**Background**

Moulders who run vertical injection presses of 15 to 160 t need a sprue picker: a take-out machine that fetches the sprue from the open mould and drops it beside the press. Today an operator reaches in by hand at every shot. The moulders run the machines for years with their own fitters, who want parts they can buy anywhere. It is a cheap product, so price counts for more than speed. About 300 are needed a year.

**Goals**

- Carry 1 kg. Hold a 6 mm sprue and open at least 20 mm around it.
- Reach 800 mm ahead of the front mounting bolts, in a straight line, because press columns stand beside the mould. Drawn back, stay within 430 mm of those bolts.
- Come down on the sprue by at least 120 mm and lift it out again.
- Release it a quarter turn from the line of entry, turned upside down.
- Be clear of the mould 3 s after it opens.
- Let the setter change height, drop and reach without tools.

**Constraints**

- At rest: at most 900 mm high, 400 mm wide and 1,350 mm long; mass at most 45 kg.
- Press bracket: two M10 bolts 184 mm apart at the front; two M8 studs 60 and 91 mm behind them, 91 mm to the near side of the centre line; two M10 bolts from below, 184 mm apart, 489 mm behind the front pair.
- Supplies: air at 4 to 6 bar; 230 V, 30 W, through an IEC C14 inlet. The press connects by a 19-pin M23 plug, the pendant by an 8-pin GX16 plug.
- Nothing may fall or run out when air or power fails. One fault may not defeat the stop. The press may close only when the mould is clear.
- Plastic dust, two shifts, a shot about every 20 s.
- The maker is a general machine builder with machining, sheet metal, welding, painting and assembly, and suppliers for castings, forgings, mouldings, extrusions, gears, heat treatment, pneumatics and electronics.

The designer's answer:

**1. What the arm has to carry**

The worst static case is full reach with 1 kg in the jaws, 0.96 m ahead of the swing axis: 9.5 N m. I budget 3.9 kg for arm and gripper, centred about 0.43 m ahead, which adds 16 N m. That puts about 26 N m on every guide at rest. All forces must still suffice at 4 bar.

**2. Swing, lift and a straight thrust**

A fixed arm that only swings would sweep an 850 mm radius through the press columns, so the arm must thrust straight in. A gantry from above is blocked by the upper platen. A small jointed robot would do it, but costs too much and the buyer's fitters cannot repair it.

The order is swing at the bottom, lift on the swinging frame, thrust on the lift, then wrist and gripper. A lift at the arm's tip would put its weight at the longest lever and its height inside the mould.

A telescopic arm would have a shorter tail, but needs a second guide and drive. The length limit allows one plain beam, 762 mm long, that runs out to the rear.

**3. Air cylinders between stops**

Each axis needs only two positions. Servo axes would need a motor, reducer and drive each. Cylinders with throttles, shock absorbers and switches are standard types, though strokes of 130, 175 and 555 mm are made to order.

| Axis | Cylinder | Weaker stroke at 5 bar | Need |
|---|---|---|---|
| Swing, 90° | 25 bore | 206 N × 54.6 mm = 11 N m | about 7 N m, to bring 0.8 kg m² to 120°/s within 15° |
| Lift, 150 mm | 25 bore | 206 N | 10.5 kg = 103 N |
| Thrust, 550 mm | 20 bore | 132 N | 4.9 kg on rolling guides |
| Wrist, 180° | 20 bore | 132 N × 7.6 mm = 1.0 N m | 1 kg, 50 mm off centre = 0.5 N m |

At 4 bar the swing still has 9 N m, and the lift gives 165 N, which leaves 62 N to pull the sprue free.

**4. Turning the frame**

A rotary actuator would be compact but dear. A round cylinder under the cover pushes a crank pin at 89 mm radius and uses 124.5 of its 130 mm stroke. The spindle runs in two 6205 bearings 39 mm apart, so 26 N m puts about 670 N on each. The hardest stop is the arm's return from 1.2 m/s within the short absorber's 10 mm: 4.9 kg × 72 m/s² = 353 N, 0.4 m above them, which makes 141 N m and about 3.6 kN on each, against a static rating of 7.8 kN.

Steel dogs at 74 mm radius meet two M14 absorbers. With an estimated inertia of 0.8 kg m², each absorber sees 0.8 / 0.074² = 146 kg at 0.15 m/s, so a low-speed grade is needed. The cylinder's push at 6 bar raises that to as much as 390 kg, within the grade's 140 to 1,500 kg. The dog's second hole and the absorber's thread set the swing from 62° to 90°.

**5. The lifting frame**

Two 20 mm hardened rods, 180 mm apart, guide the carriage on long ball bushes. Two extruded posts tie the 40 mm swivel plate to the top plate. The crossbar clamps on the rods with two levers and carries the lift cylinder, so moving it moves the working height. With both levers loose the 10.5 kg carriage would drop with it, so the crossbar hangs on an M8 threaded rod that rises through the top plate to a hand nut. Thread locker and a lock nut hold the rod in the crossbar, so that it can't turn with the hand nut. A self-locking nut near the rod's end stops it 84 mm lower. As modelled, the heads of two cable ties on the lift cylinder catch on the top plate after 18 mm already. The levers may be loosened only with the carriage up: driven onto the collar, the lift would push the crossbar up off its nut. A lever-clamped collar ends the drop. A leg under the collar ends its setting before the chain tray can reach the cover.

At 6 bar the drop absorber takes ½ × 10.5 × 0.3² + (295 + 103) N × 0.04 m = 16 J; it is rated 45 J.

**6. The arm**

The beam is a 30 × 28 mm hollow extrusion with a 15 mm miniature rail on top. Two rail blocks sit 95 mm apart, so 26 N m and the arm's 48 N weight load the front one with about 290 N, against a 6.37 kN rating. A 1 kg load bends the beam by roughly 0.8 mm.

At 1.2 m/s the 4.9 kg arm brings 3.5 J. Thrust at 6 bar over the long absorber's 60 mm adds 11.3 J, 15 J in all against 60 J. On the return the short one takes 3.5 J + 158 N × 0.01 m = 5.1 J against 9 J. A steel block clamped to the rail shortens the reach.

**7. Wrist and jaws**

A rack turns a 19-tooth pinion of module 0.8. Half a turn takes π × 7.6 = 23.9 mm of the cylinder's 25 mm.

The forearm is itself the gripper's cylinder, 16 mm bore, which saves a body and its weight. The piston spreads the jaws' tails through toggle links. On a 6 mm sprue, 100 N at the piston gives about 68 N a jaw at mid-pad. A piston stroke of 7.9 mm would open the jaws only 18 mm at mid-pad, and at 8.5 mm their tails touch. It is 8.3 mm, which opens them 20.6 mm at mid-pad and 28 mm at the tips. Jaws and links are wear steel on hardened pins.

**8. Losing air or power, and stopping**

- A pilot-operated check valve in the lift's lower port holds the carriage.
- A spring pushes a 10 mm latch pin into the arm when it is back.
- Closed-centre valves hold swing and thrust where they are.
- Two force-guided relays in series feed all coils; when they drop, a dump valve vents the supply.
- Mould closing passes two contacts in series, one from the controller and one straight from the arm-back or swung-out switch.

Seven coils at once take 7 × 2.5 = 17.5 W, so a 50 W supply has room.

**9. Hoses and leads**

One corrugated conduit runs from the rear panel to a box on the carriage and takes up swing and lift. A drag chain lying on its side takes up the thrust. A hanging loop under the wrist allows the half turn. Four thin tubes part at a coupling in the tray, and the gripper lead has a plug at the wrist, so the hand comes off without rewiring.

**10. Making 300 a year**

At this volume no casting or moulding tool pays back.

- Base, stands, chassis, cover, box and tray: laser-cut steel, bent or welded where needed, and painted. The bearing bore is finished after welding.
- Swivel plate, top plate, crossbar, carriage, wrist housing, forearm: milled 6061. Paired guide bores are cut in one set-up.
- Posts and beam: 6063 extrusions, sawn and machined.
- Spindle, spacers, pivot post, piston, gland: turned.
- Pinion shaft and rack: 42CrMo4, teeth cut and hardened, seats ground afterwards.
- Bought: cylinders, valves, absorbers, bearings, rail, chain, fittings, switches, levers, power supply.

**11. Assembly and service**

1. Weld pedestal and stands to the base; paint; finish the bore.
2. Lower in the spindle with its bearings and screw down the cap.
3. Fit pivot post, absorbers, chassis, supply, board, valves and swing cylinder.
4. Clamp on the swivel plate with its rods; add the collar.
5. Build gripper, wrist and arm on the bench and hang them under the carriage.
6. Lower carriage and crossbar on the rods; add top plate, hand nut, posts and lift fittings.
7. Add latch, box, tray and chain, then the rear panel.
8. Pull tubes and leads, set throttles and switches, close the cover.

The cover comes off with ten screws, and its earth strap is long enough to stay on.

**12. Check against the brief**

| Target | Verdict |
|---|---|
| 1 kg payload | Met for the wrist with the load near its axis; not shown for the grip, as the return stop pulls 1 kg with 72 N against 55 N a jaw at 4 bar, so the hold is to be tested; at 4 bar the wrist turns 1 kg only up to about 80 mm off centre, less friction |
| 6 mm sprue, 20 mm opening | Met as drawn, the jaws open 28 mm at the tips and 20.6 mm at mid-pad; 0.1 mm less stroke costs 0.8 mm there, so the stroke's tolerance has to be worked out |
| Reach 800 mm, back within 430 mm | Met, 928 mm with the reach stop parked at the tail, and 378 mm, from the front bolts |
| Drop 120 mm | Met, 150 mm as set and 124 mm with crossbar and collar both at their lowest |
| Quarter turn, upside down | Met, 90° and 180° |
| Clear in 3 s | To be tested; strokes at set speeds, with latch and grip, add up to about 2.2 s |
| Settings without tools | Met for height, drop and reach, by levers and a hand nut; the height must be set with the carriage up, and goes only 18 mm lower until the lift's upper tube is led anew |
| Height 900 mm | Met, 805 mm as set and less than 897 mm at the crossbar's highest setting |
| Width 400, length 1,350 mm | Met, 344 mm over the cover's screws and about 1,220 mm with the conduit |
| Mass 45 kg | Estimated 38 to 42 kg; to be weighed |
| Press bracket, plugs, 230 V, 30 W | Interfaces met, with holes 184 mm apart and 60, 91 and 489 mm behind the front pair; power to be measured |
| Air or power failure, stop, mould interlock | Missed for a held sprue, which may fall without air, and for the stop if the one dump valve sticks, since lift, wrist and jaws then run to their rest ends; the rest is provided for and to be tested |
| Dust, two shifts | To be tested; 16 h make 2,880 shots a day, and the wear life isn't worked out yet |
| Cheap | Not costed |

Trade-offs and open points:

- The wrist bearings carry about 145 N at the jaws, while the lift and the weight on it press down with 295 + 103 = 398 N at 6 bar. Driving the jaws onto the mould can damage them, so the collar must be set with care. This stays open: larger bearings or less pressure on the way down must be worked out before release.
- The base has absorber stands for one direction of swing only.
- The swing has no brake; trapped air holds it. How far it runs on after a stop is to be measured.

**13. What comes next**

The model that follows has none of these changes yet. All four hold up its release, because someone could be hurt.

1. The jaws have no spring. Without air a held sprue may slip out. Put a spring behind the gripper's piston; its force has to be worked out, to hold 1 kg and still let the jaws open at 4 bar. It may lengthen the forearm.
2. Put a second dump valve in series and read both back, so that a stuck one is noticed and the other still vents. The coils then take 8 × 2.5 = 20 W. The valve's place under the cover, its exhaust and the board's inputs have to be worked out.
3. Lead the lift's upper tube anew through the top plate. The heads of its two upper ties catch there once the crossbar is 18 mm lower; if the hand nut is run up further, the crossbar hangs on the ties and may drop. The tube's run to its throttle has to be worked out for the full 84 mm.
4. Keep the crossbar from jumping up if its levers are loosened with the carriage down, say by a second hand nut under the top plate.

design.py (build123d, millimetres) builds the pieces and their assembly, and ends with product, the parts list, where each made piece names the folder of its shop programs. Its other words: bodies: what moves as one, the first standing still; joins: how the copies of a body hold; joints: a tree, each at 0 in the pose drawn; stops: copies that meet at the end of a range; loops: pins that close a linkage; couples: gears, screws, belts and cables; followers: pushed along until they touch; cables: drawn only; order: each copy with the way it comes from, and how far; show: about six seconds of the product at work; stands: false if it is held, hung or bolted down; mounted: what a wall, door or bench holds; slack: loose by nature, but captive; hosted: borne by the machine named in part_of; part_of: the larger machine; yearly: how many are made in a year; spec: the ratings, loads, sizes and flows of such a product; drives: what moves each axis; tools: tool points with their payload. Part 1 of 4:

FILE: design.py
"""Air-driven sprue picker for a vertical moulding press: swing, lift, extend, wrist, gripper and arm latch."""

from functools import cache
from math import acos, cos, hypot, pi, radians, sin, sqrt, tan

from build123d import *


X, Y, Z = Vector(1, 0, 0), Vector(0, 1, 0), Vector(0, 0, 1)
SIDES = (-1, 1)  # near and far


def square(length, width=None):
    """Four holes about the origin."""
    return [(sx * length / 2, sy * (width or length) / 2) for sx in SIDES for sy in SIDES]


# Metric screws: pitch, clearance hole, counterbore, head diameter, key
SCREWS = {2.5: (0.45, 2.9, 5, 4.5, 2), 3: (0.5, 3.4, 6.5, 5.5, 2.5), 4: (0.7, 4.5, 7.5, 7, 3), 5: (0.8, 5.5, 9.5, 8.5, 4),
          6: (1, 6.6, 11, 10, 5), 8: (1.25, 9, 14, 13, 6), 10: (1.5, 11, 17.5, 16, 8)}
G18, G18_PITCH, G14, G14_PITCH = 9.73, 0.907, 13.16, 1.337  # G1/8 and G1/4 air ports
LEAD_IN = 0.5
SEAL_LEAD = 30  # degrees to the bore, where an O-ring enters
SLIT = 2
JOURNAL = 0.01  # k5: a journal is so much over its bearing's bore
PRESS = 0.02  # reamed so much under a dowel pin
GRIND_STOCK = 0.1  # a side, on seats that are ground after hardening
CLINCH = {3: (4.2, 6.3, 1.5), 4: (5.4, 7.9, 2)}  # self-clinching nuts: hole, body, height

# Strokes
SWING, DROP, REACH, FLIP, JAW_TURN, LATCH_STROKE = 90, 150, 550, 180, 16.4, 10

# Base plate; x runs along the arm from the swing axis
BASE_FRONT, BASE_HALF, BASE_T = 70, 110, 10
REAR = -528  # rear end of base and chassis
WINDOW = [(-265, -65, 5), (-79, -65, 5), (-79, 5, 5), (-105, 30, 5), (-105, 65, 5), (-265, 65, 5)]
FOOT_HOLES = [(52, -92), (52, 92)]
STUDS = [(-39, -91), (-8, -91)]

# Pedestal and spindle
PEDESTAL_D, PEDESTAL_H, PEDESTAL_SPIGOT = 100, 68, 70
BEARING_BORE, BEARING_D, BEARING_W = 25, 52, 15  # 6205
SPACER_L = 24
CAP_D, CAP_T, CAP_SPIGOT = 84, 6, 2
CAP_GAP = 0.2  # under the cap's rim, so that its spigot clamps the outer rings
SPINDLE_D, SPINDLE_COLLAR = 35, 42
PEDESTAL_TOP = BASE_T + PEDESTAL_H
UPPER_BEARING = PEDESTAL_TOP - CAP_SPIGOT - BEARING_W
LOWER_BEARING = UPPER_BEARING - SPACER_L - BEARING_W
CAP_SCREWS = square(48)

# Swivel plate, posts, rods, crossbar and top plate
SWIVEL_Z, SWIVEL_T = 88, 40
FRAME_HALF, FRAME_W = 118, 52
APRON_REAR, APRON_HALF, APRON_T = -96, 98, 14
BOSS_FRONT, BOSS_HALF, BOSS_SCREW_X = 50, 18, 41
SPARE_HOLES = [(-18, 66), (-22, -18)]
POST_L, POST_T, POST_SIDE, POST_FLAT = 584, 29, 25, 26
POST_VOID = (20, 19)
POST_SCREW_X, POST_SEAT = 19, 19
POST_ROWS = (7, 33, 574)
TOP_T, TOP_NOSE = 20, 46
ROD_D, ROD_Y = 20, 90
ROD_FOOT, ROD_HEAD = 10, 6  # depth of the rods' seats
SWIVEL_TOP = SWIVEL_Z + SWIVEL_T
TOP_Z = SWIVEL_Z + POST_L - TOP_T
ROD_L = TOP_Z + ROD_HEAD - SWIVEL_TOP + ROD_FOOT
CROSSBAR_Z, CROSSBAR_T, CROSSBAR_REAR, CROSSBAR_SCREW_Y = 544, 16, -20, 109
RISE_DAMPER_Y, TOP_SWITCH_AT = 32, (-11, -72)
TUBE_WAY, TIE_WAY = (-4, -30), (-7, -19)  # where tubes and lead pass the crossbar, and the tied tube the top plate
PEAR = (35, 13)  # the top plate's way for cylinder and tube
HANGER_X, HANGER_L = 33, 240  # the M8 rod that carries the crossbar while its levers are loose
COLLAR_Z, COLLAR_T, COLLAR_REAR, COLLAR_SCREW_Y = 222, 14, -16, -19
HANDLE_W, COLLAR_HANDLE_DIP = 9, 50
LEG_AT, LEG_D, LEG_L = (-10, 11), 5, 50  # the collar's leg ends its setting while the chain tray still clears the cover
COLLAR_LOWEST = SWIVEL_TOP + LEG_L - COLLAR_T - COLLAR_Z

# Swing drive
CRANK_R, CRANK_SLOT_END, CRANK_ANGLE = 89, 116, 135
PIVOT_X, SWING_Z = -437, 103
REAR_FEET = [(PIVOT_X, y) for _, y in FOOT_HOLES]  # M10, bolted from below where the cylinder pushes
EYE_W, EYE_PIN = 16, 8
ROD_END_FEMALE_D = 10  # bore in the ball (H7)
ROD_END_FEMALE_TH = 10  # thread
ROD_END_FEMALE_B = 14  # ball width
ROD_END_FEMALE_C = 10.5  # eye width
ROD_END_FEMALE_HEAD = 26  # eye diameter
ROD_END_FEMALE_BALL = 19.05  # ball diameter
ROD_END_FEMALE_H = 43  # ball's centre to the end of the shank
ROD_END_FEMALE_TL = 20  # thread length
ROD_END_FEMALE_NECK = 15  # shank diameter
ROD_END_FEMALE_AF = 17  # hexagon across flats
ROD_END_FEMALE_HEX = 6.5  # hexagon length
LINK_START, LINK_HEX, LINK_STUD = 243.5, 30, 24
DOG_R, DOG_D, DOG_SINK = 74, 18, 8
DOG_L, HOME_DOG_L, OUT_DAMPER_Z, HOME_DAMPER_Z = 20, 38, 76, 58  # the two absorbers cross, one over the other
DOG_STEP = 15  # the dog's second place; the absorber's thread adds 13 degrees, so the swing is set from 62 to 90
STAND_AT, STAND_T, STAND_FOOT, STAND_HEAD, STAND_TAB = 30, 20, 32, 16, 20
CRANK = Vector(CRANK_R * cos(radians(CRANK_ANGLE)), CRANK_R * sin(radians(CRANK_ANGLE)), SWING_Z)
PIVOT = Vector(PIVOT_X, 0, SWING_Z)
SWING_WAY = (CRANK - PIVOT).normalized()
LINK_L = round((CRANK - PIVOT).length - ROD_END_FEMALE_H - 8 - LINK_START)

# Round cylinders to ISO 6432, nose M22 x 1.5
NOSE, PORT_IN, END_CAP = 22, 8, 17
SWING_CYLINDER = dict(bore=25, stroke=130, length=194, cap=30, tube=26.5, nose=22, rod=10, shoulder=28, thread=22, eye=True)
LIFT_CYLINDER = dict(bore=25, stroke=175, length=245, cap=30, tube=29, nose=24, rod=10, shoulder=30, thread=22, eye=False)
ARM_CYLINDER = dict(bore=20, stroke=555, length=617, cap=27, tube=22, nose=18, rod=8, shoulder=22, thread=20, eye=False)
SWING_SHOULDER = SWING_CYLINDER["length"] + 12
SWING_SWITCHES = (-156, -36)  # their bands, from the shoulder
RISER_H = 28  # lifts the arm cylinder's front speed controller over the carriage
CHECK_L, PILOT_AT = 30, 19  # the check valve in the lift's lower port
SWING_OUT, LIFT_OUT, ARM_OUT = 2.7, 5, 2.5  # how far the rods stand out at rest, so that no piston reaches its cap

# Shock absorbers: thread, pitch, body length, stroke, rod, cap diameter, cap length, threaded length
SHORT_DAMPER, RISE_DAMPER = (12, 1, 50, 10, 4, 10, 8, 50), (14, 1.5, 74, 14, 5, 12, 10, 74)
LONG_DAMPER, MEDIUM_DAMPER = (20, 1.5, 122, 60, 8, 18, 18, 53), (20, 1.5, 103, 40, 8, 18, 18, 103)
BRIDGE_DAMPER = (14, 1.5, 90, 25, 5, 12, 10, 38)  # meets the reach stop
SWING_DAMPER = (14, 1.5, 77, 12, 5, 12, 10, 77)
LONG_SEAT, BRIDGE_SEAT = (36, 101), (30, 82)  # in the carriage: tapped and drilled depth

# Cover and chassis
COVER_FRONT, COVER_REAR, COVER_HALF, COVER_LOW, COVER_TOP, COVER_R, COVER_T = -165, -530, 170, 14, 162, 45, 1.5
OPENING_HALF, OPENING_TOP = 106, 128
SHEET_T = 2
CHASSIS_HALF, CHASSIS_TOP = COVER_HALF - COVER_T - 0.2, COVER_TOP - COVER_T - 0.2
FLOOR = BASE_T + SHEET_T
FLANGE = 24
SKIRT_SCREWS, SKIRT_SCREW_Z = (-494, -348, -184), 23
PANEL_SCREW_X, PANEL_SIDE_Z, PANEL_TOP_Y = -514, 67, 90
PLATE_AT, PLATE_L, PLATE_W, PLATE_T = (-397, 18), 80, 72, 1.5
PLATE_SCREWS = square(PLATE_L - 9, PLATE_W - 9)

# Under the cover
CHASSIS_SCREWS = [(-330, -15), (-330, 85)]
PANEL_FOOT = 40
PANEL_FEET = [(REAR + PANEL_FOOT - 8, s * 80) for s in SIDES]
BOARD_AT, BOARD_L, BOARD_W, BOARD_T, STANDOFF_L = (-365, -85), 160, 110, 1.6, 12
BOARD_HOLES = square(BOARD_L - 10, BOARD_W - 10)
BOARD_Z = BASE_T + STANDOFF_L
VALVE_PLUGS = [(-5 + 13 * k, 46) for k in range(6)]  # on the board: swing, lift, extend, latch, wrist, grip
SWITCH_PLUGS = [(-58 + 15 * k, -46) for k in range(3)]  # swing home, swing out, the cable to the junction box
SUPPLY_PLUG, STOP_PLUG, DUMP_PLUG = (-60, 46), (-42, 46), (-24, 46)
PENDANT_PLUG, GUARD_PLUG, PRESS_PLUG = (-72, 28), (-72, -2), (-72, -30)
SUPPLY_AT, SUPPLY_SIZE, SUPPLY_PITCH = (-435, 122), (99, 82, 30), 55
SUPPLY_SCREWS = [(SUPPLY_AT[0] + s * SUPPLY_PITCH / 2, SUPPLY_AT[1]) for s in (-1, 1)]
EARTH_AT, BOND_AT, PANEL_EARTH, COVER_EARTH = (-350, 148), (-327, 148), (90, 28), (-420, 100)  # studs: x, y on the chassis; y, z on the panel; x, z on the cover
STRAP_LOOP = 75  # the cover's earth strap doubles back, so that the cover lifts clear with it on
DUMP_AT, DUMP_SIZE, DUMP_HOLES, DUMP_PORT_Z = (-410, 45), (66, 40, 40), [(-27, -14), (27, 14)], 16
ISLAND_AT, ISLAND_SIZE, VALVE_PITCH, VALVE_H, OUTLET_Y = (-236, 97), (132, 50, 24), 19, 27, 9.5
ISLAND_HOLES = [(-62, -8.5), (62, -8.5)]
VALVE_SCREWS = [(at[0] + x, at[1] + y) for at, holes in ((ISLAND_AT, ISLAND_HOLES), (DUMP_AT, DUMP_HOLES)) for x, y in holes]
VALVES = [(k - 2.5) * VALVE_PITCH for k in range(6)]
TWINS = (0, 2)  # swing and extend have a coil for each way
BRANCHES = (-6, 6)  # the lift's down line, and the pilot line of its check valve
GLAND_Y, GLAND_Z, GLAND_THREAD, GLAND_L, GLAND_BORE = -133, 56, 32, 36, 27
BULKHEAD_AT, STOP_AT, FILTER_AT, INLET_AT = (-85, 88), (-30, 120), (30, 80), (122, 72)  # y, z on the rear panel
EXHAUSTS_AT = [(-21, 28), (-21, 56)]  # of dump valve and manifold
PENDANT_AT, PRESS_AT = (76, 132), (114, 122)
PENDANT_SOCKET, PRESS_SOCKET = (16, 15, 16, 8), (20, 19, 23, 20)  # GX16 and M23: thread, its flats, nose diameter and length
FILTER_PITCH, INLET_CUT, INLET_PITCH = 54, (48, 28), 40

# Carriage; heights from the arm's axis
AXIS_Z = 450
CARRIAGE_LOW, WALL_TOP, BRIDGE_LOW, BRIDGE_TOP, BOSS_TOP = -26, 20, 22, 48, 62
CARRIAGE_REAR, BRIDGE_FRONT, BRIDGE_HALF = -70, 85, 27
BOSS_IN, BOSS_OUT = 68, 114
WALL_Y, WALL_FRONT, TUNNEL_NEAR, TUNNEL_FAR, LUG_Y, LUG_REAR = -40, 62, -20, 65, -72, -76
BUSH_D, BUSH_L = 32, 80
BUSH_SCREW = (15, 75)
ARM_CYLINDER_X, ARM_CYLINDER_Y, ARM_CYLINDER_Z, LUG_T = 61, 46, 2, 9
DAMPER_Z, REACH_DAMPER_Y, RETURN_DAMPER_Y, DROP_DAMPER_AT = -1, -34, -29, (42, 81)
SIDE_ROWS, LATCH_SCREW_X, TRAY_SCREW_X = (12, -17), 50, -68
STOP_DAMPER_Z, STOP_DAMPER_TIP = 35, -93
KEEPER_L, KEEPER_W, KEEPER_H, KEEPER_SCREW_Y = 46, 32, 10, 17
FLOAT_L, FLOAT_FLANGE, FLOAT_NECK = 22, 4, 13.5

# Beam, rail and stops
BEAM_REAR, BEAM_FRONT, BEAM_W, BEAM_TOP, BEAM_LOW = -668, 94, 30, 6, -22
BEAM_SCREWS = [(y, z) for y in (-10.5, 10.5) for z in (BEAM_TOP - 4.5, BEAM_LOW + 4.5)]
BEAM_SLOTS, BEAM_SLOT = (-365, 45), (70, 13)  # ways for the tubes
RAIL_REAR, RAIL_FRONT, RAIL_W, RAIL_H, RAIL_SINK = -662, 85, 15, 10, 4.5
WAIST_Z, WAIST = 6.7, 1.2  # the V grooves in the rail's flanks
RAIL_HOLES = [RAIL_REAR + 7 + 40 * k for k in range(19)]
BLOCKS, BLOCK_HOLES, BLOCK_SINK = (-40, 55), square(25), 9.5
BLOCK_L, BLOCK_CAP, BLOCK_CAP_SCREWS = 43.4, 7.7, [(-12, 8), (12, 8)]
TAIL_T, TAIL_EAR, HEAD_T, END_SINK = 8, -39, 12, 4.5
STOP_FRONT, STOP_L, STOP_HALF, STOP_TOP, STOP_SCREW_Z, STOP_HINGE = -408, 24, 15, 43, 23.5, 2
STOP_PARKED, STOP_FOREMOST = BEAM_REAR + STOP_L - STOP_FRONT, STOP_DAMPER_TIP - STOP_FRONT

# Latch and home switch
LATCH_AT, LATCH_PLATE_T, LATCH_PIN = (135, -6), 5, 10
LATCH_CYLINDER = dict(bore=25, stroke=LATCH_STROKE, length=47, width=40, rod=LATCH_PIN, proud=0.5, tip=1.5, screw=4, sink=6, holes=square(28), ports=(7,))
WRIST_CYLINDER = dict(bore=20, stroke=25, length=44, width=34, rod=8, proud=3, tip=0.5, screw=3, sink=5, holes=square(24), ports=(7, 37))
KNOB_AT, SWITCH_SETTING = (108, -16), (-9, 1)
T_NUT, T_NUT_NOSE, T_NUT_STEP = 10, 5.7, 4  # DIN 508, M5 for a slot of 6
BRACKET_TOP, SWITCH_X, SWITCH_Y, SWITCH_PITCH = 15, 100, -55.5, 10.5
LATCH_Y = WALL_Y - LATCH_PLATE_T

# Junction box, tray and drag chain; heights from the arm's axis
BOX_REAR, BOX_FRONT, BOX_Y, BOX_LOW, BOX_TOP, BOX_GLAND_Z = -147, -91, -160, -72, -13, -44
TRAY_REAR, TRAY_Y, TRAY_TOP, EAR_T = -305, -109, -21, 5
CHAIN_PITCH, CHAIN_W, CHAIN_H, CHAIN_NEAR, CHAIN_FAR = 35, 24, 40, 10, 5
CHAIN_END_L, CHAIN_END_HOLES = 50, (24, 42)
CHAIN_PLATE_T, CHAIN_PLATE_X = 3, 60
CHAIN_SPAN = CHAIN_PITCH / sin(pi / 8)
CHAIN_Z = BEAM_LOW - CHAIN_PLATE_T - CHAIN_H / 2
CHAIN_LOOP = TRAY_REAR - CHAIN_NEAR * CHAIN_PITCH
CHAIN_END_X = CHAIN_LOOP + CHAIN_FAR * CHAIN_PITCH
TRAY_LOW = CHAIN_Z - CHAIN_H / 2 - SHEET_T
SENSOR_BLOCK_AT, SENSOR_BLOCK_H, SENSOR_PORTS, SENSOR_SCREWS = (-99.5, -122), 13, (-14, 0, 14), (-22, 22)  # in the box
COUPLING_X, COUPLING_L, COUPLING_PORTS, COUPLING_SCREWS = -200, 32, square(10), (-9, 9)  # in the tray
BUNDLE_AT, BUNDLE_TIES = (-45.5, 514), (10, 55)  # y, z of the lift's lines over the carriage; x of their ties

# Wrist; x from the housing's rear face
WRIST_X, WRIST_L, WRIST_NEAR, WRIST_FAR, WRIST_LOW, WRIST_TOP = BEAM_FRONT + HEAD_T, 44, -33, 34, -25, 22
WRIST_SCREWS = [(y, z) for y in (-21, 21) for z in (15, -19)]
WRIST_DOWELS = [(0, 16), (-20, -2)]
CATCH_T, CATCH_SCREWS, CATCH_NOTCH = 6, [(20, 12), (36, -17)], (12, -10)
RAMP_L, RAMP_TOE = 11, 0.5
WRIST_BORE, WRIST_BEARING_D, WRIST_BEARING_W, WRIST_BEARINGS = 12, 24, 6, (6, 36)  # 6901
WRIST_CAP_D, WRIST_CAP_T, WRIST_FLOAT = 39, 4, 0.2
WRIST_CAP_SCREWS = square(21.4)
MODULE, TEETH, BACKLASH, PINION_W = 0.8, 19, 0.08, 12
RACK_X, RACK_Z, RACK_D, RACK_L, RACK_STUD, RACK_RELIEF = 19, -10, 10, 40, 7, 1.5
PITCH_R = MODULE * TEETH / 2

# Forearm and gripper; x from the forearm's rear face
FOREARM_X, FOREARM_L, FOREARM_W = 165, 161, 26
CROSS_SCREW_X, CROSS_SINK, SHAFT_IN, CLAMP_L, SEAM = 23, 1, 34, 46, 0.4
GRIP_BORE, GRIP_FLOOR, GRIP_PORTS = 16, 105, (108, 141)
GRIP_SWITCH_AT = (97, 4)
GRIP_PLUG_L = 18
GLAND_SEAT, GLAND_SEAT_L, GLAND_FLANGE, GLAND_BUSH_L, GLAND_LIP = 17, 26, 18, 14, 2
PISTON_ROD, PISTON_NOSE, PISTON_W, PISTON_SPARE = 8, 11, 12, 1
MAGNET_BORE, MAGNET_D, MAGNET_T = 6, 15, 5
FORK_L, FORK_BACK, FORK_GAP = 70, 12, 18.8
FORK_SCREWS = square(20, 13)
JAW_PIVOT, JAW_TAIL, JAW_T, JAW_L = (216, 6), (-24, 4), 8, 49
JAW_HUB, JAW_NOSE, JAW_NOSE_T, JAW_W, JAW_STEP = 10.5, 7, 11, 5.5, (27, 1.5)
JAW_GAP, JAW_SHUT = 5, 2.9  # the pads lie parallel at this gap, on a 6 mm sprue; their tips meet so many degrees further
TOGGLE_L, TOGGLE_T, TOGGLE_PLAY = 11.6, 2.5, 0.1
PAD_L, PAD_H, PAD_T, PAD_SCREWS = 32, 25, 4, (5, 16)  # screws from the tip
PAD_GROOVES, GROOVE_DEPTH = (-10, -7, -4, 4, 7, 10), 0.8
PAD_NOTCHES, NOTCH_DEPTH = [-2 - 3.5 * k for k in range(9)], 1.5  # upright, so that a sprue seats between two teeth
PAD_SEAT = JAW_GAP / 2 + PAD_T - JAW_PIVOT[1]
SHUT_TAIL, OPEN_TAIL = [Vector(*JAW_PIVOT) + Vector(*JAW_TAIL).rotate(Axis.Z, turn - JAW_SHUT) for turn in (0, JAW_TURN)]
KNEE_X, OPEN_KNEE_X = [tail.X - sqrt(TOGGLE_L**2 - tail.Y**2) for tail in (SHUT_TAIL, OPEN_TAIL)]
GRIP_STROKE = round(KNEE_X - OPEN_KNEE_X, 1)
PISTON_X = GRIP_FLOOR + GRIP_STROKE


# Features


def frame(at, way=Z, toward=None):
    """A place whose z points along way, and whose x points toward."""
    return Location(Plane(origin=at, z_dir=way, x_dir=toward or (Y if abs(Vector(way).X) > 0.9 else X)))


def block(x, y, z, mode=Mode.ADD):
    with Locations((sum(x) / 2, sum(y) / 2, sum(z) / 2)):
        Box(abs(x[1] - x[0]), abs(y[1] - y[0]), abs(z[1] - z[0]), mode=mode)


def boss(places, way, d, length, mode=Mode.ADD):
    with Locations(*[frame(p, way) for p in places]):
        Cylinder(d / 2, length, align=(Align.CENTER, Align.CENTER, Align.MIN), mode=mode)


def drill(places, way, d, depth):
    boss(places, way, d, depth, Mode.SUBTRACT)


def countersink(places, way, d):
    with Locations(*[frame(p, way) for p in places]):
        Cone(d / 2, 0.5, d / 2 - 0.5, align=(Align.CENTER, Align.CENTER, Align.MIN), mode=Mode.SUBTRACT)


def seat(places, way, d, depth, lead=LEAD_IN):
    """A fitting bore with its lead-in."""
    drill(places, way, d, depth)
    countersink(places, way, d + 2 * lead)


def tap(places, way, m, depth, pitch=None):
    """A blind thread, drilled three pitches deeper."""
    pitch = pitch or SCREWS[m][0]
    drill(places, way, m, depth)
    drill(places, way, round((m - pitch) * 20) / 20, depth + 3 * pitch)


def counterbore(places, way, m, sink, depth):
    drill(places, way, SCREWS[m][1], depth)
    drill(places, way, SCREWS[m][2], sink)


def sunk_rim(m):
    return round(2.24 * m + 0.1, 2)


def sunk_hole(places, way, m, depth):
    """For a countersunk screw to ISO 10642."""
    drill(places, way, SCREWS[m][1], depth)
    countersink(places, way, sunk_rim(m))


def outline(corners, plane=Plane.XY):
    """A sketch through corners (u, v) or (u, v, radius)."""
    with BuildSketch(plane) as sketch:
        Polygon(*[c[:2] for c in corners], align=None)
        for u, v, *radius in corners:
            if radius:
                fillet(sketch.vertices().sort_by_distance((u, v, 0))[0], radius[0])
    return sketch.sketch


def rectangle(u, v, *radius):
    return [(u[0], v[0], *radius), (u[1], v[0], *radius), (u[1], v[1], *radius), (u[0], v[1], *radius)]


def mirrored(half):
    """An outline from its half on the side of negative v."""
    return half + [(u, -v, *radius) for u, v, *radius in reversed(half)]


def prism(corners, start, end, plane=Plane.XY, mode=Mode.ADD):
    extrude(outline(corners, plane.offset(start)), end - start, dir=plane.z_dir, mode=mode)


def slot(a, b, width, start, end, plane=Plane.XY, mode=Mode.SUBTRACT):
    with BuildSketch(plane.offset(start)) as sketch:
        SlotCenterPoint(((a[0] + b[0]) / 2, (a[1] + b[1]) / 2), b, width)
    extrude(sketch.sketch, end - start, dir=plane.z_dir, mode=mode)


def pear(d, small, apart):
    """Two rounds and their tangents; the smaller lies on +x."""
    a = acos((d - small) / 2 / apart)
    with BuildSketch() as sketch:
        Circle(d / 2)
        with Locations((apart, 0)):
            Circle(small / 2)
        Polygon(*mirrored([(d / 2 * cos(a), -d / 2 * sin(a)), (apart + small / 2 * cos(a), -small / 2 * sin(a))]), align=None)
    return sketch.sketch


def hexagon(flats, start, end, mode=Mode.ADD):
    with BuildSketch(Plane.XY.offset(start)) as sketch:
        RegularPolygon(flats / 2, 6, major_radius=False)
    extrude(sketch.sketch, end - start, mode=mode)


def turned(profile, mode=Mode.ADD):
    """A body of revolution about z through (diameter, z)."""
    revolve(outline([(d / 2, z, *radius) for d, z, *radius in profile], Plane.XZ), Axis.Z, mode=mode)


def sleeve(bore, d, length, c=0.3):
    turned([(bore + 2 * c, 0), (d - 2 * c, 0), (d, c), (d, length - c), (d - 2 * c, length), (bore + 2 * c, length), (bore, length - c), (bore, c)])


def flange(a, b, out, up, leg, t, r=None):
    """A square bend whose outer corner runs from a to b; the leg rises along up."""
    r, a, b = r or t, Vector(a), Vector(b)
    plane = Plane(origin=a, x_dir=out, z_dir=out.cross(up))
    section = outline([(-r - t - 1, 0), (0, 0, r + t), (0, leg), (-t, leg), (-t, t, r), (-r - t - 1, t)], plane)
    extrude(section, (b - a).length, dir=(b - a).normalized())


SIDE = Plane.XZ  # u is x, v is z; it faces the near side


# Base


def make_base_plate():
    with BuildPart() as part:
        prism(rectangle((REAR, BASE_FRONT), (-BASE_HALF, BASE_HALF), 14), 0, BASE_T)
        prism(WINDOW, 0, BASE_T, mode=Mode.SUBTRACT)
        drill([(0, 0, 0)], Z, PEDESTAL_SPIGOT, BASE_T)
        drill(FOOT_HOLES, Z, SCREWS[10][1], BASE_T)
        drill(STUDS, Z, SCREWS[8][1], BASE_T)
        sunk_hole([(PIVOT_X, 0)], Z, 10, BASE_T)  # for the pivot post
        drill(CHASSIS_SCREWS + PANEL_FEET, Z, 5, BASE_T)  # M5
        drill(VALVE_SCREWS, Z, 4, BASE_T)  # M4
        drill(REAR_FEET, Z, 10, BASE_T)
        across, along = (DOG_R - STAND_T / 2 - 0.3, DOG_R + STAND_T / 2 + 0.3), (STAND_AT - 0.3, STAND_AT + STAND_TAB + 0.3)
        block([-v for v in along], across, (0, BASE_T), Mode.SUBTRACT)  # slots for the stands' tabs
        block([-v for v in across], along, (0, BASE_T), Mode.SUBTRACT)
    return part.part


def make_pedestal():
    floor = LOWER_BEARING - BASE_T
    with BuildPart() as part:
        turned([(45, -5), (PEDESTAL_SPIGOT - 2.5, -5), (PEDESTAL_SPIGOT - 0.5, -4), (PEDESTAL_SPIGOT - 0.5, 0), (PEDESTAL_D, 0), (PEDESTAL_D, PEDESTAL_H - 1),
                (PEDESTAL_D - 2, PEDESTAL_H), (BEARING_D + 2, PEDESTAL_H), (BEARING_D, PEDESTAL_H - 1), (BEARING_D, floor), (45, floor)])
        tap([(x, y, PEDESTAL_H) for x, y in CAP_SCREWS], -Z, 5, 10)
    return part.part


def stand(level):
    """Welded on edge behind the pedestal, so that the absorber pushes in its plane."""
    high = level - BASE_T
    with BuildPart() as part:
        prism([(0, -8), (STAND_TAB, -8), (STAND_TAB, 0), (STAND_FOOT, 0), (STAND_FOOT, 6), (STAND_HEAD, high - 10, 10), (STAND_HEAD, high + 10, 2), (0, high + 10)], 0, STAND_T)
        drill([(0, high, STAND_T / 2)], X, SWING_DAMPER[0], STAND_HEAD)
    return part.part


def make_damper_stand():
    return stand(OUT_DAMPER_Z)


def make_home_stand():
    return stand(HOME_DAMPER_Z)


def make_bearing_cap():
    with BuildPart() as part:
        bore, spigot = SPINDLE_COLLAR + 1, BEARING_D - 0.1
        turned([(bore, -CAP_SPIGOT), (spigot - 1, -CAP_SPIGOT), (spigot, 0.5 - CAP_SPIGOT), (spigot, CAP_GAP), (CAP_D, CAP_GAP), (CAP_D, CAP_T - 1), (CAP_D - 2, CAP_T), (bore, CAP_T)])
        sunk_hole([(x, y, CAP_T) for x, y in CAP_SCREWS], -Z, 5, CAP_T)
    return part.part


def make_spindle():
    """z = 0 is the shoulder that the swivel plate rests on."""
    shoulder, journal = UPPER_BEARING + BEARING_W - SWIVEL_Z, LOWER_BEARING + 1 - SWIVEL_Z
    end, top, d, neck = journal - 12, SWIVEL_T + 2, BEARING_BORE + JOURNAL, SPINDLE_D - 0.02
    with BuildPart() as part:
        turned([(0, end), (BEARING_BORE - 2.4, end), (BEARING_BORE, end + 1.2), (BEARING_BORE, journal), (d, journal + 1), (d, shoulder), (31, shoulder), (31, shoulder + 2),
                (SPINDLE_COLLAR - 1, shoulder + 2), (SPINDLE_COLLAR, shoulder + 2.5), (SPINDLE_COLLAR, 0), (neck, 0), (neck, top - 1), (neck - 2, top), (0, top)])  # M25 x 1.5 at its foot
        tap([(0, 0, top)], -Z, 10, 16)  # takes a lifting eye
    return part.part


def make_inner_spacer():
    with BuildPart() as part:
        sleeve(BEARING_BORE + 0.2, 31, SPACER_L)
    return part.part


def make_outer_spacer():
    with BuildPart() as part:
        sleeve(45, BEARING_D - 0.2, SPACER_L)
    return part.part


def make_pivot_post():
    """Carries the swing cylinder's eye."""
    top, pin = SWING_Z - EYE_W / 2 - BASE_T, EYE_PIN - 0.05
    clip = top + EYE_W + 0.3
    with BuildPart() as part:
        hexagon(22, 0, top - 10)
        turned([(0, 0), (16, 0), (16, top), (pin, top), (pin, clip), (6, clip), (6, clip + 0.8),
                (pin, clip + 0.8), (pin, clip + 3), (pin - 1, clip + 3.5), (0, clip + 3.5)])
        tap([(0, 0, 0)], Z, 10, 19)
    return part.part


def make_swing_link():
    with BuildPart() as part:
        end = LINK_L + LINK_STUD
        hexagon(17, 0, LINK_HEX)
        turned([(0, LINK_HEX), (14, LINK_HEX), (14, LINK_L - 0.5), (13, LINK_L), (10, LINK_L), (10, end - 1), (8, end), (0, end)])
        tap([(0, 0, 0)], Z, 10, 19, 1.25)
    return part.part


def dog(length):
    """Hangs under the swivel plate."""
    _, hole, sink, *_ = SCREWS[8]
    with BuildPart() as part:
        turned([(sink, 0), (DOG_D - 1, 0), (DOG_D, 0.5), (DOG_D, length), (hole, length), (hole, DOG_SINK), (sink, DOG_SINK)])
    return part.part


def make_swing_dog():
    return dog(DOG_L)


def make_home_dog():
    return dog(HOME_DOG_L)


def make_chassis():
    """The floor under the cover."""
    front, half, start = COVER_FRONT - 4, CHASSIS_HALF - 2 * SHEET_T, REAR + FLANGE + 1
    with BuildPart() as part:
        prism([(REAR, -half + 3), (start, -half + 3), (start, -half), (front, -half), (front, -112, 3), (-270, -112, 5), (-270, 68, 5), (front, 68, 3), (front, half),
               (start, half), (start, half - 3), (REAR, half - 3)], 0, SHEET_T)
        for s in SIDES:
            flange((start, s * CHASSIS_HALF, 0), (front, s * CHASSIS_HALF, 0), s * Y, Z, FLANGE, SHEET_T)
            drill([(x, s * CHASSIS_HALF, SKIRT_SCREW_Z - BASE_T) for x in SKIRT_SCREWS], -s * Y, CLINCH[4][0], SHEET_T)
        drill([(PIVOT_X, 0)], Z, 28, SHEET_T)
        drill(CHASSIS_SCREWS + PANEL_FEET, Z, SCREWS[5][1], SHEET_T)
        drill(VALVE_SCREWS, Z, SCREWS[4][1], SHEET_T)
        drill([(BOARD_AT[0] + x, BOARD_AT[1] + y) for x, y in BOARD_HOLES], Z, 4.2, SHEET_T)  # clinch standoffs
        drill(SUPPLY_SCREWS, Z, SCREWS[3][1], SHEET_T)
        drill([EARTH_AT, BOND_AT], Z, 4, SHEET_T)  # clinch studs
    return part.part


def make_rear_panel():
    """Closes the cover's rear end and carries the connections. x = 0 is its outer face."""
    half, top, bend, corner = CHASSIS_HALF, CHASSIS_TOP, 2 * SHEET_T, COVER_R - COVER_T
    foot, roof, side = 150, PANEL_TOP_Y + 20, (PANEL_SIDE_Z - 18, PANEL_SIDE_Z + 18)
    with BuildPart() as part:
        prism([(-half, FLOOR + 0.5, 3), (half, FLOOR + 0.5, 3), (half, top, corner), (-half, top, corner)], 0, SHEET_T, Plane.YZ)
        block((0, SHEET_T), (-foot - 3, foot + 3), (FLOOR, FLOOR + bend + 1), Mode.SUBTRACT)  # bend reliefs
        block((0, SHEET_T), (-roof - 3, roof + 3), (top - bend - 1, top), Mode.SUBTRACT)
        flange((0, -foot, FLOOR), (0, foot, FLOOR), -Z, X, PANEL_FOOT, SHEET_T)
        flange((0, -roof, top), (0, roof, top), Z, X, FLANGE, SHEET_T)
        for s in SIDES:
            block((0, SHEET_T), (s * (half - bend - 1), s * half), (side[0] - 3, side[1] + 3), Mode.SUBTRACT)
            flange((0, s * half, side[0]), (0, s * half, side[1]), s * Y, X, FLANGE, SHEET_T)
            drill([(PANEL_SCREW_X - REAR, s * half, PANEL_SIDE_Z)], -s * Y, CLINCH[4][0], SHEET_T)
            drill([(PANEL_SCREW_X - REAR, s * PANEL_TOP_Y, top)], -Z, CLINCH[4][0], SHEET_T)
            drill([(0, FILTER_AT[0] + s * FILTER_PITCH / 2, FILTER_AT[1] + 25)], X, CLINCH[4][0], SHEET_T)
            drill([(0, INLET_AT[0], INLET_AT[1] + s * INLET_PITCH / 2)], X, CLINCH[3][0], SHEET_T)
        drill([(x - REAR, y, FLOOR) for x, y in PANEL_FEET], Z, SCREWS[5][1], SHEET_T)
        for at, d in [((GLAND_Y, GLAND_Z), GLAND_THREAD + 0.5), (BULKHEAD_AT, 16.3), (STOP_AT, 22.3), (PANEL_EARTH, 4), *[(at, 16.3) for at in EXHAUSTS_AT]]:
            drill([(0, *at)], X, d, SHEET_T)
        with BuildSketch(Plane.YZ) as keyed:  # two flats keep each socket from turning
            for at, (thread, flats, *_) in ((PENDANT_AT, PENDANT_SOCKET), (PRESS_AT, PRESS_SOCKET)):
                with Locations(at):
                    Circle(thread / 2 + 0.15)
                    with GridLocations(flats + 2.3, 0, 2, 1):
                        Rectangle(2, thread, mode=Mode.SUBTRACT)
        extrude(keyed.sketch, SHEET_T, mode=Mode.SUBTRACT)
        (y, z), (w, h) = INLET_AT, INLET_CUT  # IEC 60320 C14 module
        prism(rectangle((y - w / 2, y + w / 2), (z - h / 2, z + h / 2), 1.5), 0, SHEET_T, Plane.YZ, Mode.SUBTRACT)
    return part.part


def make_cover():
    """x = 0 is its rear edge."""
    length, flat = COVER_FRONT - COVER_T - COVER_REAR, COVER_HALF - COVER_R
    with BuildPart() as part:
        block((0, length), (-flat, flat), (COVER_TOP - COVER_T, COVER_TOP))
        for s in SIDES:
            flange((0, s * COVER_HALF, COVER_TOP), (length, s * COVER_HALF, COVER_TOP), s * Y, -Z, COVER_TOP - COVER_LOW, COVER_T, COVER_R - COVER_T)
            sides = [(x, SKIRT_SCREW_Z) for x in SKIRT_SCREWS] + [(PANEL_SCREW_X, PANEL_SIDE_Z)]
            drill([(x - COVER_REAR, s * COVER_HALF, z) for x, z in sides], -s * Y, 5, COVER_T)
            drill([(PANEL_SCREW_X - COVER_REAR, s * PANEL_TOP_Y, COVER_TOP)], -Z, 5, COVER_T)
        drill([(PLATE_AT[0] + x - COVER_REAR, PLATE_AT[1] + y, COVER_TOP) for x, y in PLATE_SCREWS], -Z, CLINCH[3][0], COVER_T)
        drill([(COVER_EARTH[0] - COVER_REAR, COVER_HALF, COVER_EARTH[1])], -Y, 4, COVER_T)  # flush earth stud
    return part.part


def make_cover_front():
    with BuildPart() as part:
        prism([(-COVER_HALF, COVER_LOW), (-OPENING_HALF, COVER_LOW), (-OPENING_HALF, OPENING_TOP, 2), (OPENING_HALF, OPENING_TOP, 2), (OPENING_HALF, COVER_LOW),
               (COVER_HALF, COVER_LOW), (COVER_HALF, COVER_TOP, COVER_R), (-COVER_HALF, COVER_TOP, COVER_R)], 0, COVER_T)
    return part.part


def make_rating_plate():
    with BuildPart() as part:
        prism(rectangle((-PLATE_L / 2, PLATE_L / 2), (-PLATE_W / 2, PLATE_W / 2), 2), 0, PLATE_T)
        drill(PLATE_SCREWS, Z, SCREWS[3][1], PLATE_T)
    return part.part


def make_control_board():
    with BuildPart() as part:
        prism(rectangle((-BOARD_L / 2, BOARD_L / 2), (-BOARD_W / 2, BOARD_W / 2)), 0, BOARD_T)
        drill(BOARD_HOLES, Z, 3.2, BOARD_T)
    return part.part


# Frame


def make_swivel_plate():
    half = FRAME_W / 2
    nose = [(half, -FRAME_HALF), (half, -BOSS_HALF, 6.5), (BOSS_FRONT, -BOSS_HALF, 1)]
    with BuildPart() as part:
        prism(mirrored([(-half, -FRAME_HALF)] + nose), 0, SWIVEL_T - APRON_T)
        prism(mirrored([(APRON_REAR, -APRON_HALF, 3), (-half, -APRON_HALF, 6.5), (-half, -FRAME_HALF)] + nose), SWIVEL_T - APRON_T, SWIVEL_T)
        seat([(0, 0, 0)], Z, SPINDLE_D, SWIVEL_T)
        block((0, BOSS_FRONT), (-SLIT / 2, SLIT / 2), (0, SWIVEL_T), Mode.SUBTRACT)
        drill([(BOSS_SCREW_X, -BOSS_HALF, SWIVEL_T / 2)], Y, SCREWS[10][1], BOSS_HALF)
        drill([(BOSS_SCREW_X, 0, SWIVEL_T / 2)], Y, 10, BOSS_HALF)
        tap([(x, y, SWIVEL_T) for x, y in SPARE_HOLES], -Z, 8, 12)
        tap([Vector(0, -DOG_R).rotate(Axis.Z, -DOG_STEP)], Z, 8, 15)
        for s in SIDES:
            way = (CRANK.X / CRANK_R, s * CRANK.Y / CRANK_R)  # the crank bolt stands in the far slot; this base has stands for that hand only
            slot(*[(r * way[0], r * way[1]) for r in (CRANK_R, CRANK_SLOT_END)], 10.3, 0, SWIVEL_T)
            seat([(0, s * ROD_Y, SWIVEL_T)], -Z, ROD_D, ROD_FOOT)
            counterbore([(0, s * ROD_Y, 0)], Z, 8, 9, SWIVEL_T)
            tap([(0, s * DOG_R, 0)], Z, 8, 17)
            tap([(x, s * FRAME_HALF, z) for x in (-POST_SCREW_X, POST_SCREW_X) for z in POST_ROWS[:2]], -s * Y, 6, 14)
    return part.part


POST_SECTION = [(-FRAME_W / 2, 0, 0.5), (FRAME_W / 2, 0, 0.5), (FRAME_W / 2, POST_SIDE, 1), (POST_FLAT / 2, POST_T), (-POST_FLAT / 2, POST_T), (-FRAME_W / 2, POST_SIDE, 1)]
POST_HOLLOW = rectangle((-POST_VOID[0] / 2, POST_VOID[0] / 2), ((POST_T - POST_VOID[1]) / 2, (POST_T + POST_VOID[1]) / 2), 3)


def make_post():
    with BuildPart() as part:
        prism(POST_SECTION, 0, POST_L)
        prism(POST_HOLLOW, 0, POST_L, mode=Mode.SUBTRACT)
        counterbore([(x, POST_T, z) for x in (-POST_SCREW_X, POST_SCREW_X) for z in POST_ROWS], -Y, 6, POST_T - POST_SEAT, POST_T)
    return part.part


def make_guide_rod():
    d = ROD_D - 0.02
    with BuildPart() as part:
        turned([(0, 0), (d - 2, 0), (d, 1), (d, ROD_L - 1), (d - 2, ROD_L), (0, ROD_L)])
        tap([(0, 0, 0)], Z, 8, 18)
        tap([(0, 0, ROD_L)], -Z, 8, 18)
    return part.part


def make_top_plate():
    half = FRAME_W / 2
    with BuildPart() as part:
        prism(mirrored([(-half, -FRAME_HALF), (half, -FRAME_HALF), (half, -46, 10), (TOP_NOSE, -BOSS_HALF, 5)]), 0, TOP_T)
        with BuildSketch(Plane.XY.rotated((0, 0, -X.get_angle(Vector(TIE_WAY))))) as way:  # cylinder and tube slide through it, but not yet the heads of the ties
            add(pear(*PEAR, hypot(*TIE_WAY)))
        extrude(way.sketch, TOP_T, mode=Mode.SUBTRACT)
        drill([(HANGER_X, 0)], Z, SCREWS[8][1], TOP_T)
        for s in SIDES:
            seat([(0, s * ROD_Y, 0)], Z, ROD_D, ROD_HEAD)
            counterbore([(0, s * ROD_Y, TOP_T)], -Z, 8, 8.5, TOP_T)
            tap([(x, s * FRAME_HALF, TOP_T / 2) for x in (-POST_SCREW_X, POST_SCREW_X)], -s * Y, 6, 14)
    return part.part


def make_crossbar():
    front, half = FRAME_W / 2, FRAME_HALF - 1
    with BuildPart() as part:
        prism(mirrored([(CROSSBAR_REAR, -half, 1), (front, -half, 1), (front, -20, 6), (HANGER_X + 10, -11, 3)]), 0, CROSSBAR_T)
        drill([(HANGER_X, 0)], Z, 8, CROSSBAR_T)  # M8
        seat([(0, 0, CROSSBAR_T)], -Z, NOSE + 0.2, CROSSBAR_T)
        drill([(0, RISE_DAMPER_Y)], Z, RISE_DAMPER[0], CROSSBAR_T)
        drill([TOP_SWITCH_AT], Z, 8, CROSSBAR_T)  # M8 x 1 for the switch
        seat([(*TUBE_WAY, CROSSBAR_T)], -Z, 20, CROSSBAR_T)
        for s in SIDES:
            seat([(0, s * ROD_Y, 0)], Z, ROD_D, CROSSBAR_T)
            block((-SLIT / 2, SLIT / 2), (s * ROD_Y, s * half), (0, CROSSBAR_T), Mode.SUBTRACT)
            drill([(CROSSBAR_REAR, s * CROSSBAR_SCREW_Y, CROSSBAR_T / 2)], X, SCREWS[6][1], -CROSSBAR_REAR)
            drill([(0, s * CROSSBAR_SCREW_Y, CROSSBAR_T / 2)], X, 6, front)
    return part.part


def make_stop_collar():
    """About the far guide rod; its nose lies under the drop absorber."""
    near = COLLAR_SCREW_Y - 8
    with BuildPart() as part:
        prism([(COLLAR_REAR, near, 2), (14, near, 2), (14, -15, 3.2), (52, -15, 5), (52, 2, 6), (16, 16, 10), (COLLAR_REAR, 16, 4)], 0, COLLAR_T)
        seat([(*LEG_AT, 0)], Z, LEG_D - PRESS, COLLAR_T, 0.3)
        seat([(0, 0, 0)], Z, ROD_D, COLLAR_T)
        block((-SLIT / 2, SLIT / 2), (near, 0), (0, COLLAR_T), Mode.SUBTRACT)
        drill([(COLLAR_REAR, COLLAR_SCREW_Y, COLLAR_T / 2)], X, SCREWS[6][1], -COLLAR_REAR)
        drill([(0, COLLAR_SCREW_Y, COLLAR_T / 2)], X, 6, 18)
    return part.part


# Carriage


def make_carriage():
    half, r, lug = FRAME_W / 2, 8.5, ARM_CYLINDER_X + LUG_T
    near_boss, far_boss = [(-half, -BOSS_OUT, 2), (half, -BOSS_OUT, 2)], [(half, BOSS_OUT, 2), (-half, BOSS_OUT, 2)]
    with BuildPart() as part:
        prism(near_boss + [(half, WALL_Y, r), (WALL_FRONT, WALL_Y, 1), (WALL_FRONT, TUNNEL_NEAR), (LUG_REAR, TUNNEL_NEAR), (LUG_REAR, LUG_Y, 1), (-half, LUG_Y, r)], CARRIAGE_LOW, WALL_TOP)
        prism([(-half, TUNNEL_FAR), (ARM_CYLINDER_X, TUNNEL_FAR, 5.2), (ARM_CYLINDER_X, BRIDGE_HALF + 1, 1), (lug, BRIDGE_HALF + 1, 1), (lug, 72, 4), (54, 96, 6), (half, 96, r)] + far_boss, CARRIAGE_LOW, WALL_TOP)
        web = [(-half, -BRIDGE_HALF, r), (CARRIAGE_REAR, -BRIDGE_HALF, 2), (CARRIAGE_REAR, BRIDGE_HALF, 2), (-half, BRIDGE_HALF, r)]
        nose = [(half, BRIDGE_HALF, r), (BRIDGE_FRONT, BRIDGE_HALF, 2), (BRIDGE_FRONT, -BRIDGE_HALF, 2), (half, -BRIDGE_HALF, r)]
        prism(near_boss[::-1] + web + far_boss[::-1] + nose, WALL_TOP, BRIDGE_TOP)
        block((CARRIAGE_REAR, BRIDGE_FRONT), (TUNNEL_NEAR, TUNNEL_FAR), (WALL_TOP, BRIDGE_LOW), Mode.SUBTRACT)  # seat of the guide blocks
        for s in SIDES:
            prism(rectangle((-half, half), (s * BOSS_IN, s * BOSS_OUT), 2), BRIDGE_TOP, BOSS_TOP)
            seat([(0, s * ROD_Y, BOSS_TOP)], -Z, BUSH_D, BUSH_L, 1)
            drill([(0, s * ROD_Y, CARRIAGE_LOW)], Z, 24, BUSH_L)
            tap([(BUSH_SCREW[0], s * BUSH_SCREW[1], BOSS_TOP)], -Z, 5, 11)
            tap([(0, s * KEEPER_SCREW_Y, BRIDGE_TOP)], -Z, 5, 12)
        counterbore([(at + x, y, BRIDGE_TOP) for at in BLOCKS for x, y in BLOCK_HOLES], -Z, 3, BLOCK_SINK, BRIDGE_TOP - BRIDGE_LOW)
        drill([(*DROP_DAMPER_AT, CARRIAGE_LOW)], Z, MEDIUM_DAMPER[0], WALL_TOP - CARRIAGE_LOW)
        for at, (m, pitch, *_), (tapped, drilled) in (((LUG_REAR, REACH_DAMPER_Y, DAMPER_Z), LONG_DAMPER, LONG_SEAT), ((CARRIAGE_REAR, 0, STOP_DAMPER_Z), BRIDGE_DAMPER, BRIDGE_SEAT)):
            drill([at], X, m, tapped)
            drill([at], X, m - pitch, drilled)  # room for the absorber's plain barrel
        tap([(WALL_FRONT, RETURN_DAMPER_Y, DAMPER_Z)], -X, SHORT_DAMPER[0], 29, SHORT_DAMPER[1])
        drill([(ARM_CYLINDER_X, ARM_CYLINDER_Y, ARM_CYLINDER_Z)], X, NOSE + 1, LUG_T)  # room to line the cylinder up with the rail
        tap([(LATCH_SCREW_X, WALL_Y, z) for z in SIDE_ROWS], Y, 6, 14)
        tap([(TRAY_SCREW_X, LUG_Y, z) for z in SIDE_ROWS], Y, 5, 13)
    return part.part


def make_floating_nut():
    with BuildPart() as part:
        hexagon(17, KEEPER_H + 0.3, FLOAT_L)
        hexagon(17, 0, FLOAT_FLANGE)
        boss([(0, 0, 0)], Z, FLOAT_NECK, FLOAT_L)
        drill([(0, 0, 0)], Z, 10, FLOAT_L)  # M10 x 1.25
    return part.part


def make_keeper():
    """Slides over the floating nut's flange from the side."""
    with BuildPart() as part:
        prism(rectangle((-KEEPER_L / 2, KEEPER_L / 2), (-KEEPER_W / 2, KEEPER_W / 2), 2), 0, KEEPER_H)
        slot((0, 0), (0, KEEPER_W), 21, 0, FLOAT_FLANGE + 0.1)
        slot((0, 0), (0, KEEPER_W), FLOAT_NECK + 1, 0, KEEPER_H)
        drill([(-KEEPER_SCREW_Y, 0), (KEEPER_SCREW_Y, 0)], Z, SCREWS[5][1], KEEPER_H)
    return part.part


def make_latch_plate():
    (x, z), t = LATCH_AT, LATCH_PLATE_T
    with BuildPart() as part:
        prism([(42, -26, 4), (x + LATCH_CYLINDER["width"] / 2, -26, 2), (x + LATCH_CYLINDER["width"] / 2, 14, 2), (80, 14, 4), (72, 20, 4), (42, 20, 4)], 0, t)
        drill([(LATCH_SCREW_X, row) for row in SIDE_ROWS], Z, SCREWS[6][1], t)
        drill([LATCH_AT], Z, LATCH_PIN + 0.5, t)
        drill([(x + u, z + v) for u, v in LATCH_CYLINDER["holes"]], Z, 4, t)
        rear, front = [KNOB_AT[0] + setting + s * T_NUT / 2 for setting, s in zip(SWITCH_SETTING, SIDES)]
        block((rear, front), (KNOB_AT[1] - 3.1, KNOB_AT[1] + 3.1), (0, t), Mode.SUBTRACT)  # for the T-nut
    return part.part


def make_switch_bracket():
    """y = 0 lies on the latch plate; sliding it there with its knob sets where the arm counts as home."""
    x, z = KNOB_AT
    with BuildPart() as part:
        flange((x - 22, 0, BRACKET_TOP), (x + 5.5, 0, BRACKET_TOP), Y, -Z, BRACKET_TOP - z + 9, SHEET_T)
        block((x - 22, x + 5.5), (-24, -2 * SHEET_T), (BRACKET_TOP - SHEET_T, BRACKET_TOP))
        drill([(x, 0, z)], -Y, SCREWS[5][1], SHEET_T)
        drill([(SWITCH_X + s * SWITCH_PITCH / 2, SWITCH_Y - LATCH_Y, BRACKET_TOP) for s in SIDES], -Z, SCREWS[3][1], SHEET_T)
    return part.part

def make_chain_tray():
    bend = 2 * SHEET_T
    with BuildPart() as part:
        block((TRAY_REAR, BOX_REAR), (TRAY_Y + bend, LUG_Y - bend), (TRAY_LOW, TRAY_LOW + SHEET_T))
        flange((TRAY_REAR, TRAY_Y, TRAY_LOW), (BOX_REAR, TRAY_Y, TRAY_LOW), -Y, Z, TRAY_TOP - TRAY_LOW, SHEET_T)
        flange((TRAY_REAR, LUG_Y, TRAY_LOW), (BOX_REAR, LUG_Y, TRAY_LOW), Y, Z, TRAY_TOP - TRAY_LOW, SHEET_T)
        drill([(TRAY_REAR + x, -CHAIN_SPAN, TRAY_LOW) for x in CHAIN_END_HOLES], Z, SCREWS[3][1], SHEET_T)
        drill([(COUPLING_X + x, -CHAIN_SPAN, TRAY_LOW) for x in COUPLING_SCREWS], Z, SCREWS[3][1], SHEET_T)
    return part.part


def make_tray_ear():
    """The junction box's far wall, which hangs box and tray on the carriage."""
    front, top = TRAY_SCREW_X + 9, WALL_TOP + 2
    with BuildPart() as part:
        prism([(BOX_REAR, BOX_LOW), (BOX_FRONT + 6, BOX_LOW, 3), (front, -40, 5), (front, top, 4), (front - 20, top, 6), (BOX_FRONT - 6, BOX_TOP, 6), (BOX_REAR, BOX_TOP)], 0, EAR_T)
        drill([(TRAY_SCREW_X, z) for z in SIDE_ROWS], Z, SCREWS[5][1], EAR_T)
    return part.part


def make_junction_box():
    """Front wall and floor are bent from the near wall."""
    t, far = COVER_T, LUG_Y - EAR_T
    rear, bend = BOX_REAR + t, 2 * t + 1
    with BuildPart() as part:
        block((rear, BOX_FRONT - bend), (BOX_Y, BOX_Y + t), (BOX_LOW + bend, BOX_TOP))
        flange((BOX_FRONT, BOX_Y, BOX_LOW + bend), (BOX_FRONT, BOX_Y, BOX_TOP), X, Y, far - BOX_Y, t)
        flange((rear, BOX_Y, BOX_LOW), (BOX_FRONT - bend, BOX_Y, BOX_LOW), -Z, Y, far - BOX_Y, t)
        block((BOX_FRONT - t, BOX_FRONT), (BOX_Y + bend + 1, far), (BOX_LOW, BOX_LOW + bend))  # the front wall closes the corner
        block((BOX_FRONT - bend, BOX_FRONT - t - 0.6), (BOX_Y + bend + 1, far), (BOX_LOW, BOX_LOW + t))
        drill([(SENSOR_BLOCK_AT[0], SENSOR_BLOCK_AT[1] + y, BOX_LOW) for y in SENSOR_SCREWS], Z, SCREWS[3][1], t)
    return part.part


def make_gland_plate():
    """The box's rear wall; its notch is the way to the tray."""
    far, notch = LUG_Y - EAR_T, (TRAY_Y + 4, TRAY_LOW + 8)
    with BuildPart() as part:
        prism([(BOX_Y, BOX_LOW, 3), (far, BOX_LOW), (far, notch[1]), (*notch, 3), (notch[0], BOX_TOP, 2), (BOX_Y, BOX_TOP)], 0, COVER_T)
        drill([(GLAND_Y, BOX_GLAND_Z)], Z, GLAND_THREAD + 0.5, COVER_T)
    return part.part


# Arm

BEAM_SECTION = mirrored([(BEAM_LOW, -BEAM_W / 2, 1)] + [c for z in (-14, -8, -2) for c in ((z - 0.8, -BEAM_W / 2), (z, 0.6 - BEAM_W / 2), (z + 0.8, -BEAM_W / 2))] + [(BEAM_TOP, -BEAM_W / 2, 1)])
BEAM_SECTION = [(y, z, *radius) for z, y, *radius in BEAM_SECTION]
BEAM_HOLLOW = [(y, z, 1) for z, y in mirrored([(BEAM_LOW + 3, -6.5), (BEAM_LOW + 9, -6.5), (BEAM_LOW + 9, -11.5), (BEAM_TOP - 9, -11.5), (BEAM_TOP - 9, -6.5), (BEAM_TOP - 6, -6.5)])]


def make_beam():
    with BuildPart() as part:
        prism(BEAM_SECTION, BEAM_REAR, BEAM_FRONT, Plane.YZ)
        prism(BEAM_HOLLOW, BEAM_REAR, BEAM_FRONT, Plane.YZ, Mode.SUBTRACT)
        drill([(x, 0, BEAM_TOP) for x in RAIL_HOLES], -Z, 3, 6)
        tap([(BEAM_REAR, y, z) for y, z in BEAM_SCREWS], X, 4, 13)
        tap([(BEAM_FRONT, y, z) for y, z in BEAM_SCREWS], -X, 4, 13)
        tap([(CHAIN_END_X + CHAIN_PLATE_X, y, BEAM_LOW) for y in (-10.5, 10.5)], Z, 3, 6)
        for x in BEAM_SLOTS:
            slot((x - BEAM_SLOT[0] / 2, 0), (x + BEAM_SLOT[0] / 2, 0), BEAM_SLOT[1], BEAM_LOW, BEAM_LOW + 4)
    return part.part


def make_tail_plate():
    """Its ear meets the reach absorber, and a nib behind the rail keeps the reach stop on."""
    low, far, top, nib = BEAM_LOW - 1, BEAM_W / 2 + 1, BEAM_TOP + 1, BEAM_TOP + 6
    with BuildPart() as part:
        prism([(TAIL_EAR, low, 2), (far, low, 2), (far, nib, 2), (RAIL_W / 2, nib, 2), (0, top, 8), (-far, top, 2), (TAIL_EAR, DAMPER_Z + 3, 2)], 0, TAIL_T)
        counterbore(BEAM_SCREWS, Z, 4, END_SINK, TAIL_T)
    return part.part


def make_head_plate():
    """Joins beam, piston rod and wrist."""
    far = ARM_CYLINDER_Y + 11
    with BuildPart() as part:
        near, low, under = WRIST_NEAR + 0.5, WRIST_LOW, ARM_CYLINDER_Z - 7
        prism([(near, low, 2), (28, low, 4), (28, under, 5.5), (far, under, 6), (far, 11, 6), (WRIST_FAR, WRIST_TOP, 6), (near, WRIST_TOP, 2)], 0, HEAD_T)
        counterbore([(y, z, HEAD_T) for y, z in BEAM_SCREWS], -Z, 4, END_SINK, HEAD_T)
        counterbore(WRIST_SCREWS, Z, 5, 5.5, HEAD_T)
        drill([(ARM_CYLINDER_Y, ARM_CYLINDER_Z)], Z, 8, HEAD_T)
        seat([(y, z, HEAD_T) for y, z in WRIST_DOWELS], -Z, 4 - PRESS, HEAD_T, 0.3)
    return part.part


def make_reach_stop():
    """Its two ribs pinch the rail's grooves; x = 0 is its front face."""
    rib, relief, top, waist = RAIL_W / 2 - WAIST + 0.05, 2, BEAM_TOP + RAIL_H, BEAM_TOP + WAIST_Z
    wall = rib + relief
    jaw = [(wall, top + 3.3, 3.2), (wall, waist + relief, 3.2), (rib, waist), (wall, waist - relief, 3.2), (wall, BEAM_TOP + 1), (STOP_HALF, BEAM_TOP + 1)]
    with BuildPart() as part:
        prism([(-y, z, *radius) for y, z, *radius in reversed(jaw)] + jaw + [(STOP_HALF, STOP_TOP - 9, 3), (4, STOP_TOP, 3), (-STOP_HALF, STOP_TOP, 3)], -STOP_L, 0, Plane.YZ)
        block((-STOP_L, 0), (-SLIT / 2, SLIT / 2), (top, STOP_TOP - STOP_HINGE), Mode.SUBTRACT)
        drill([(-STOP_L / 2, -STOP_HALF, STOP_SCREW_Z)], Y, SCREWS[6][1], STOP_HALF)
        drill([(-STOP_L / 2, 0, STOP_SCREW_Z)], Y, 6, STOP_HALF)
    return part.part
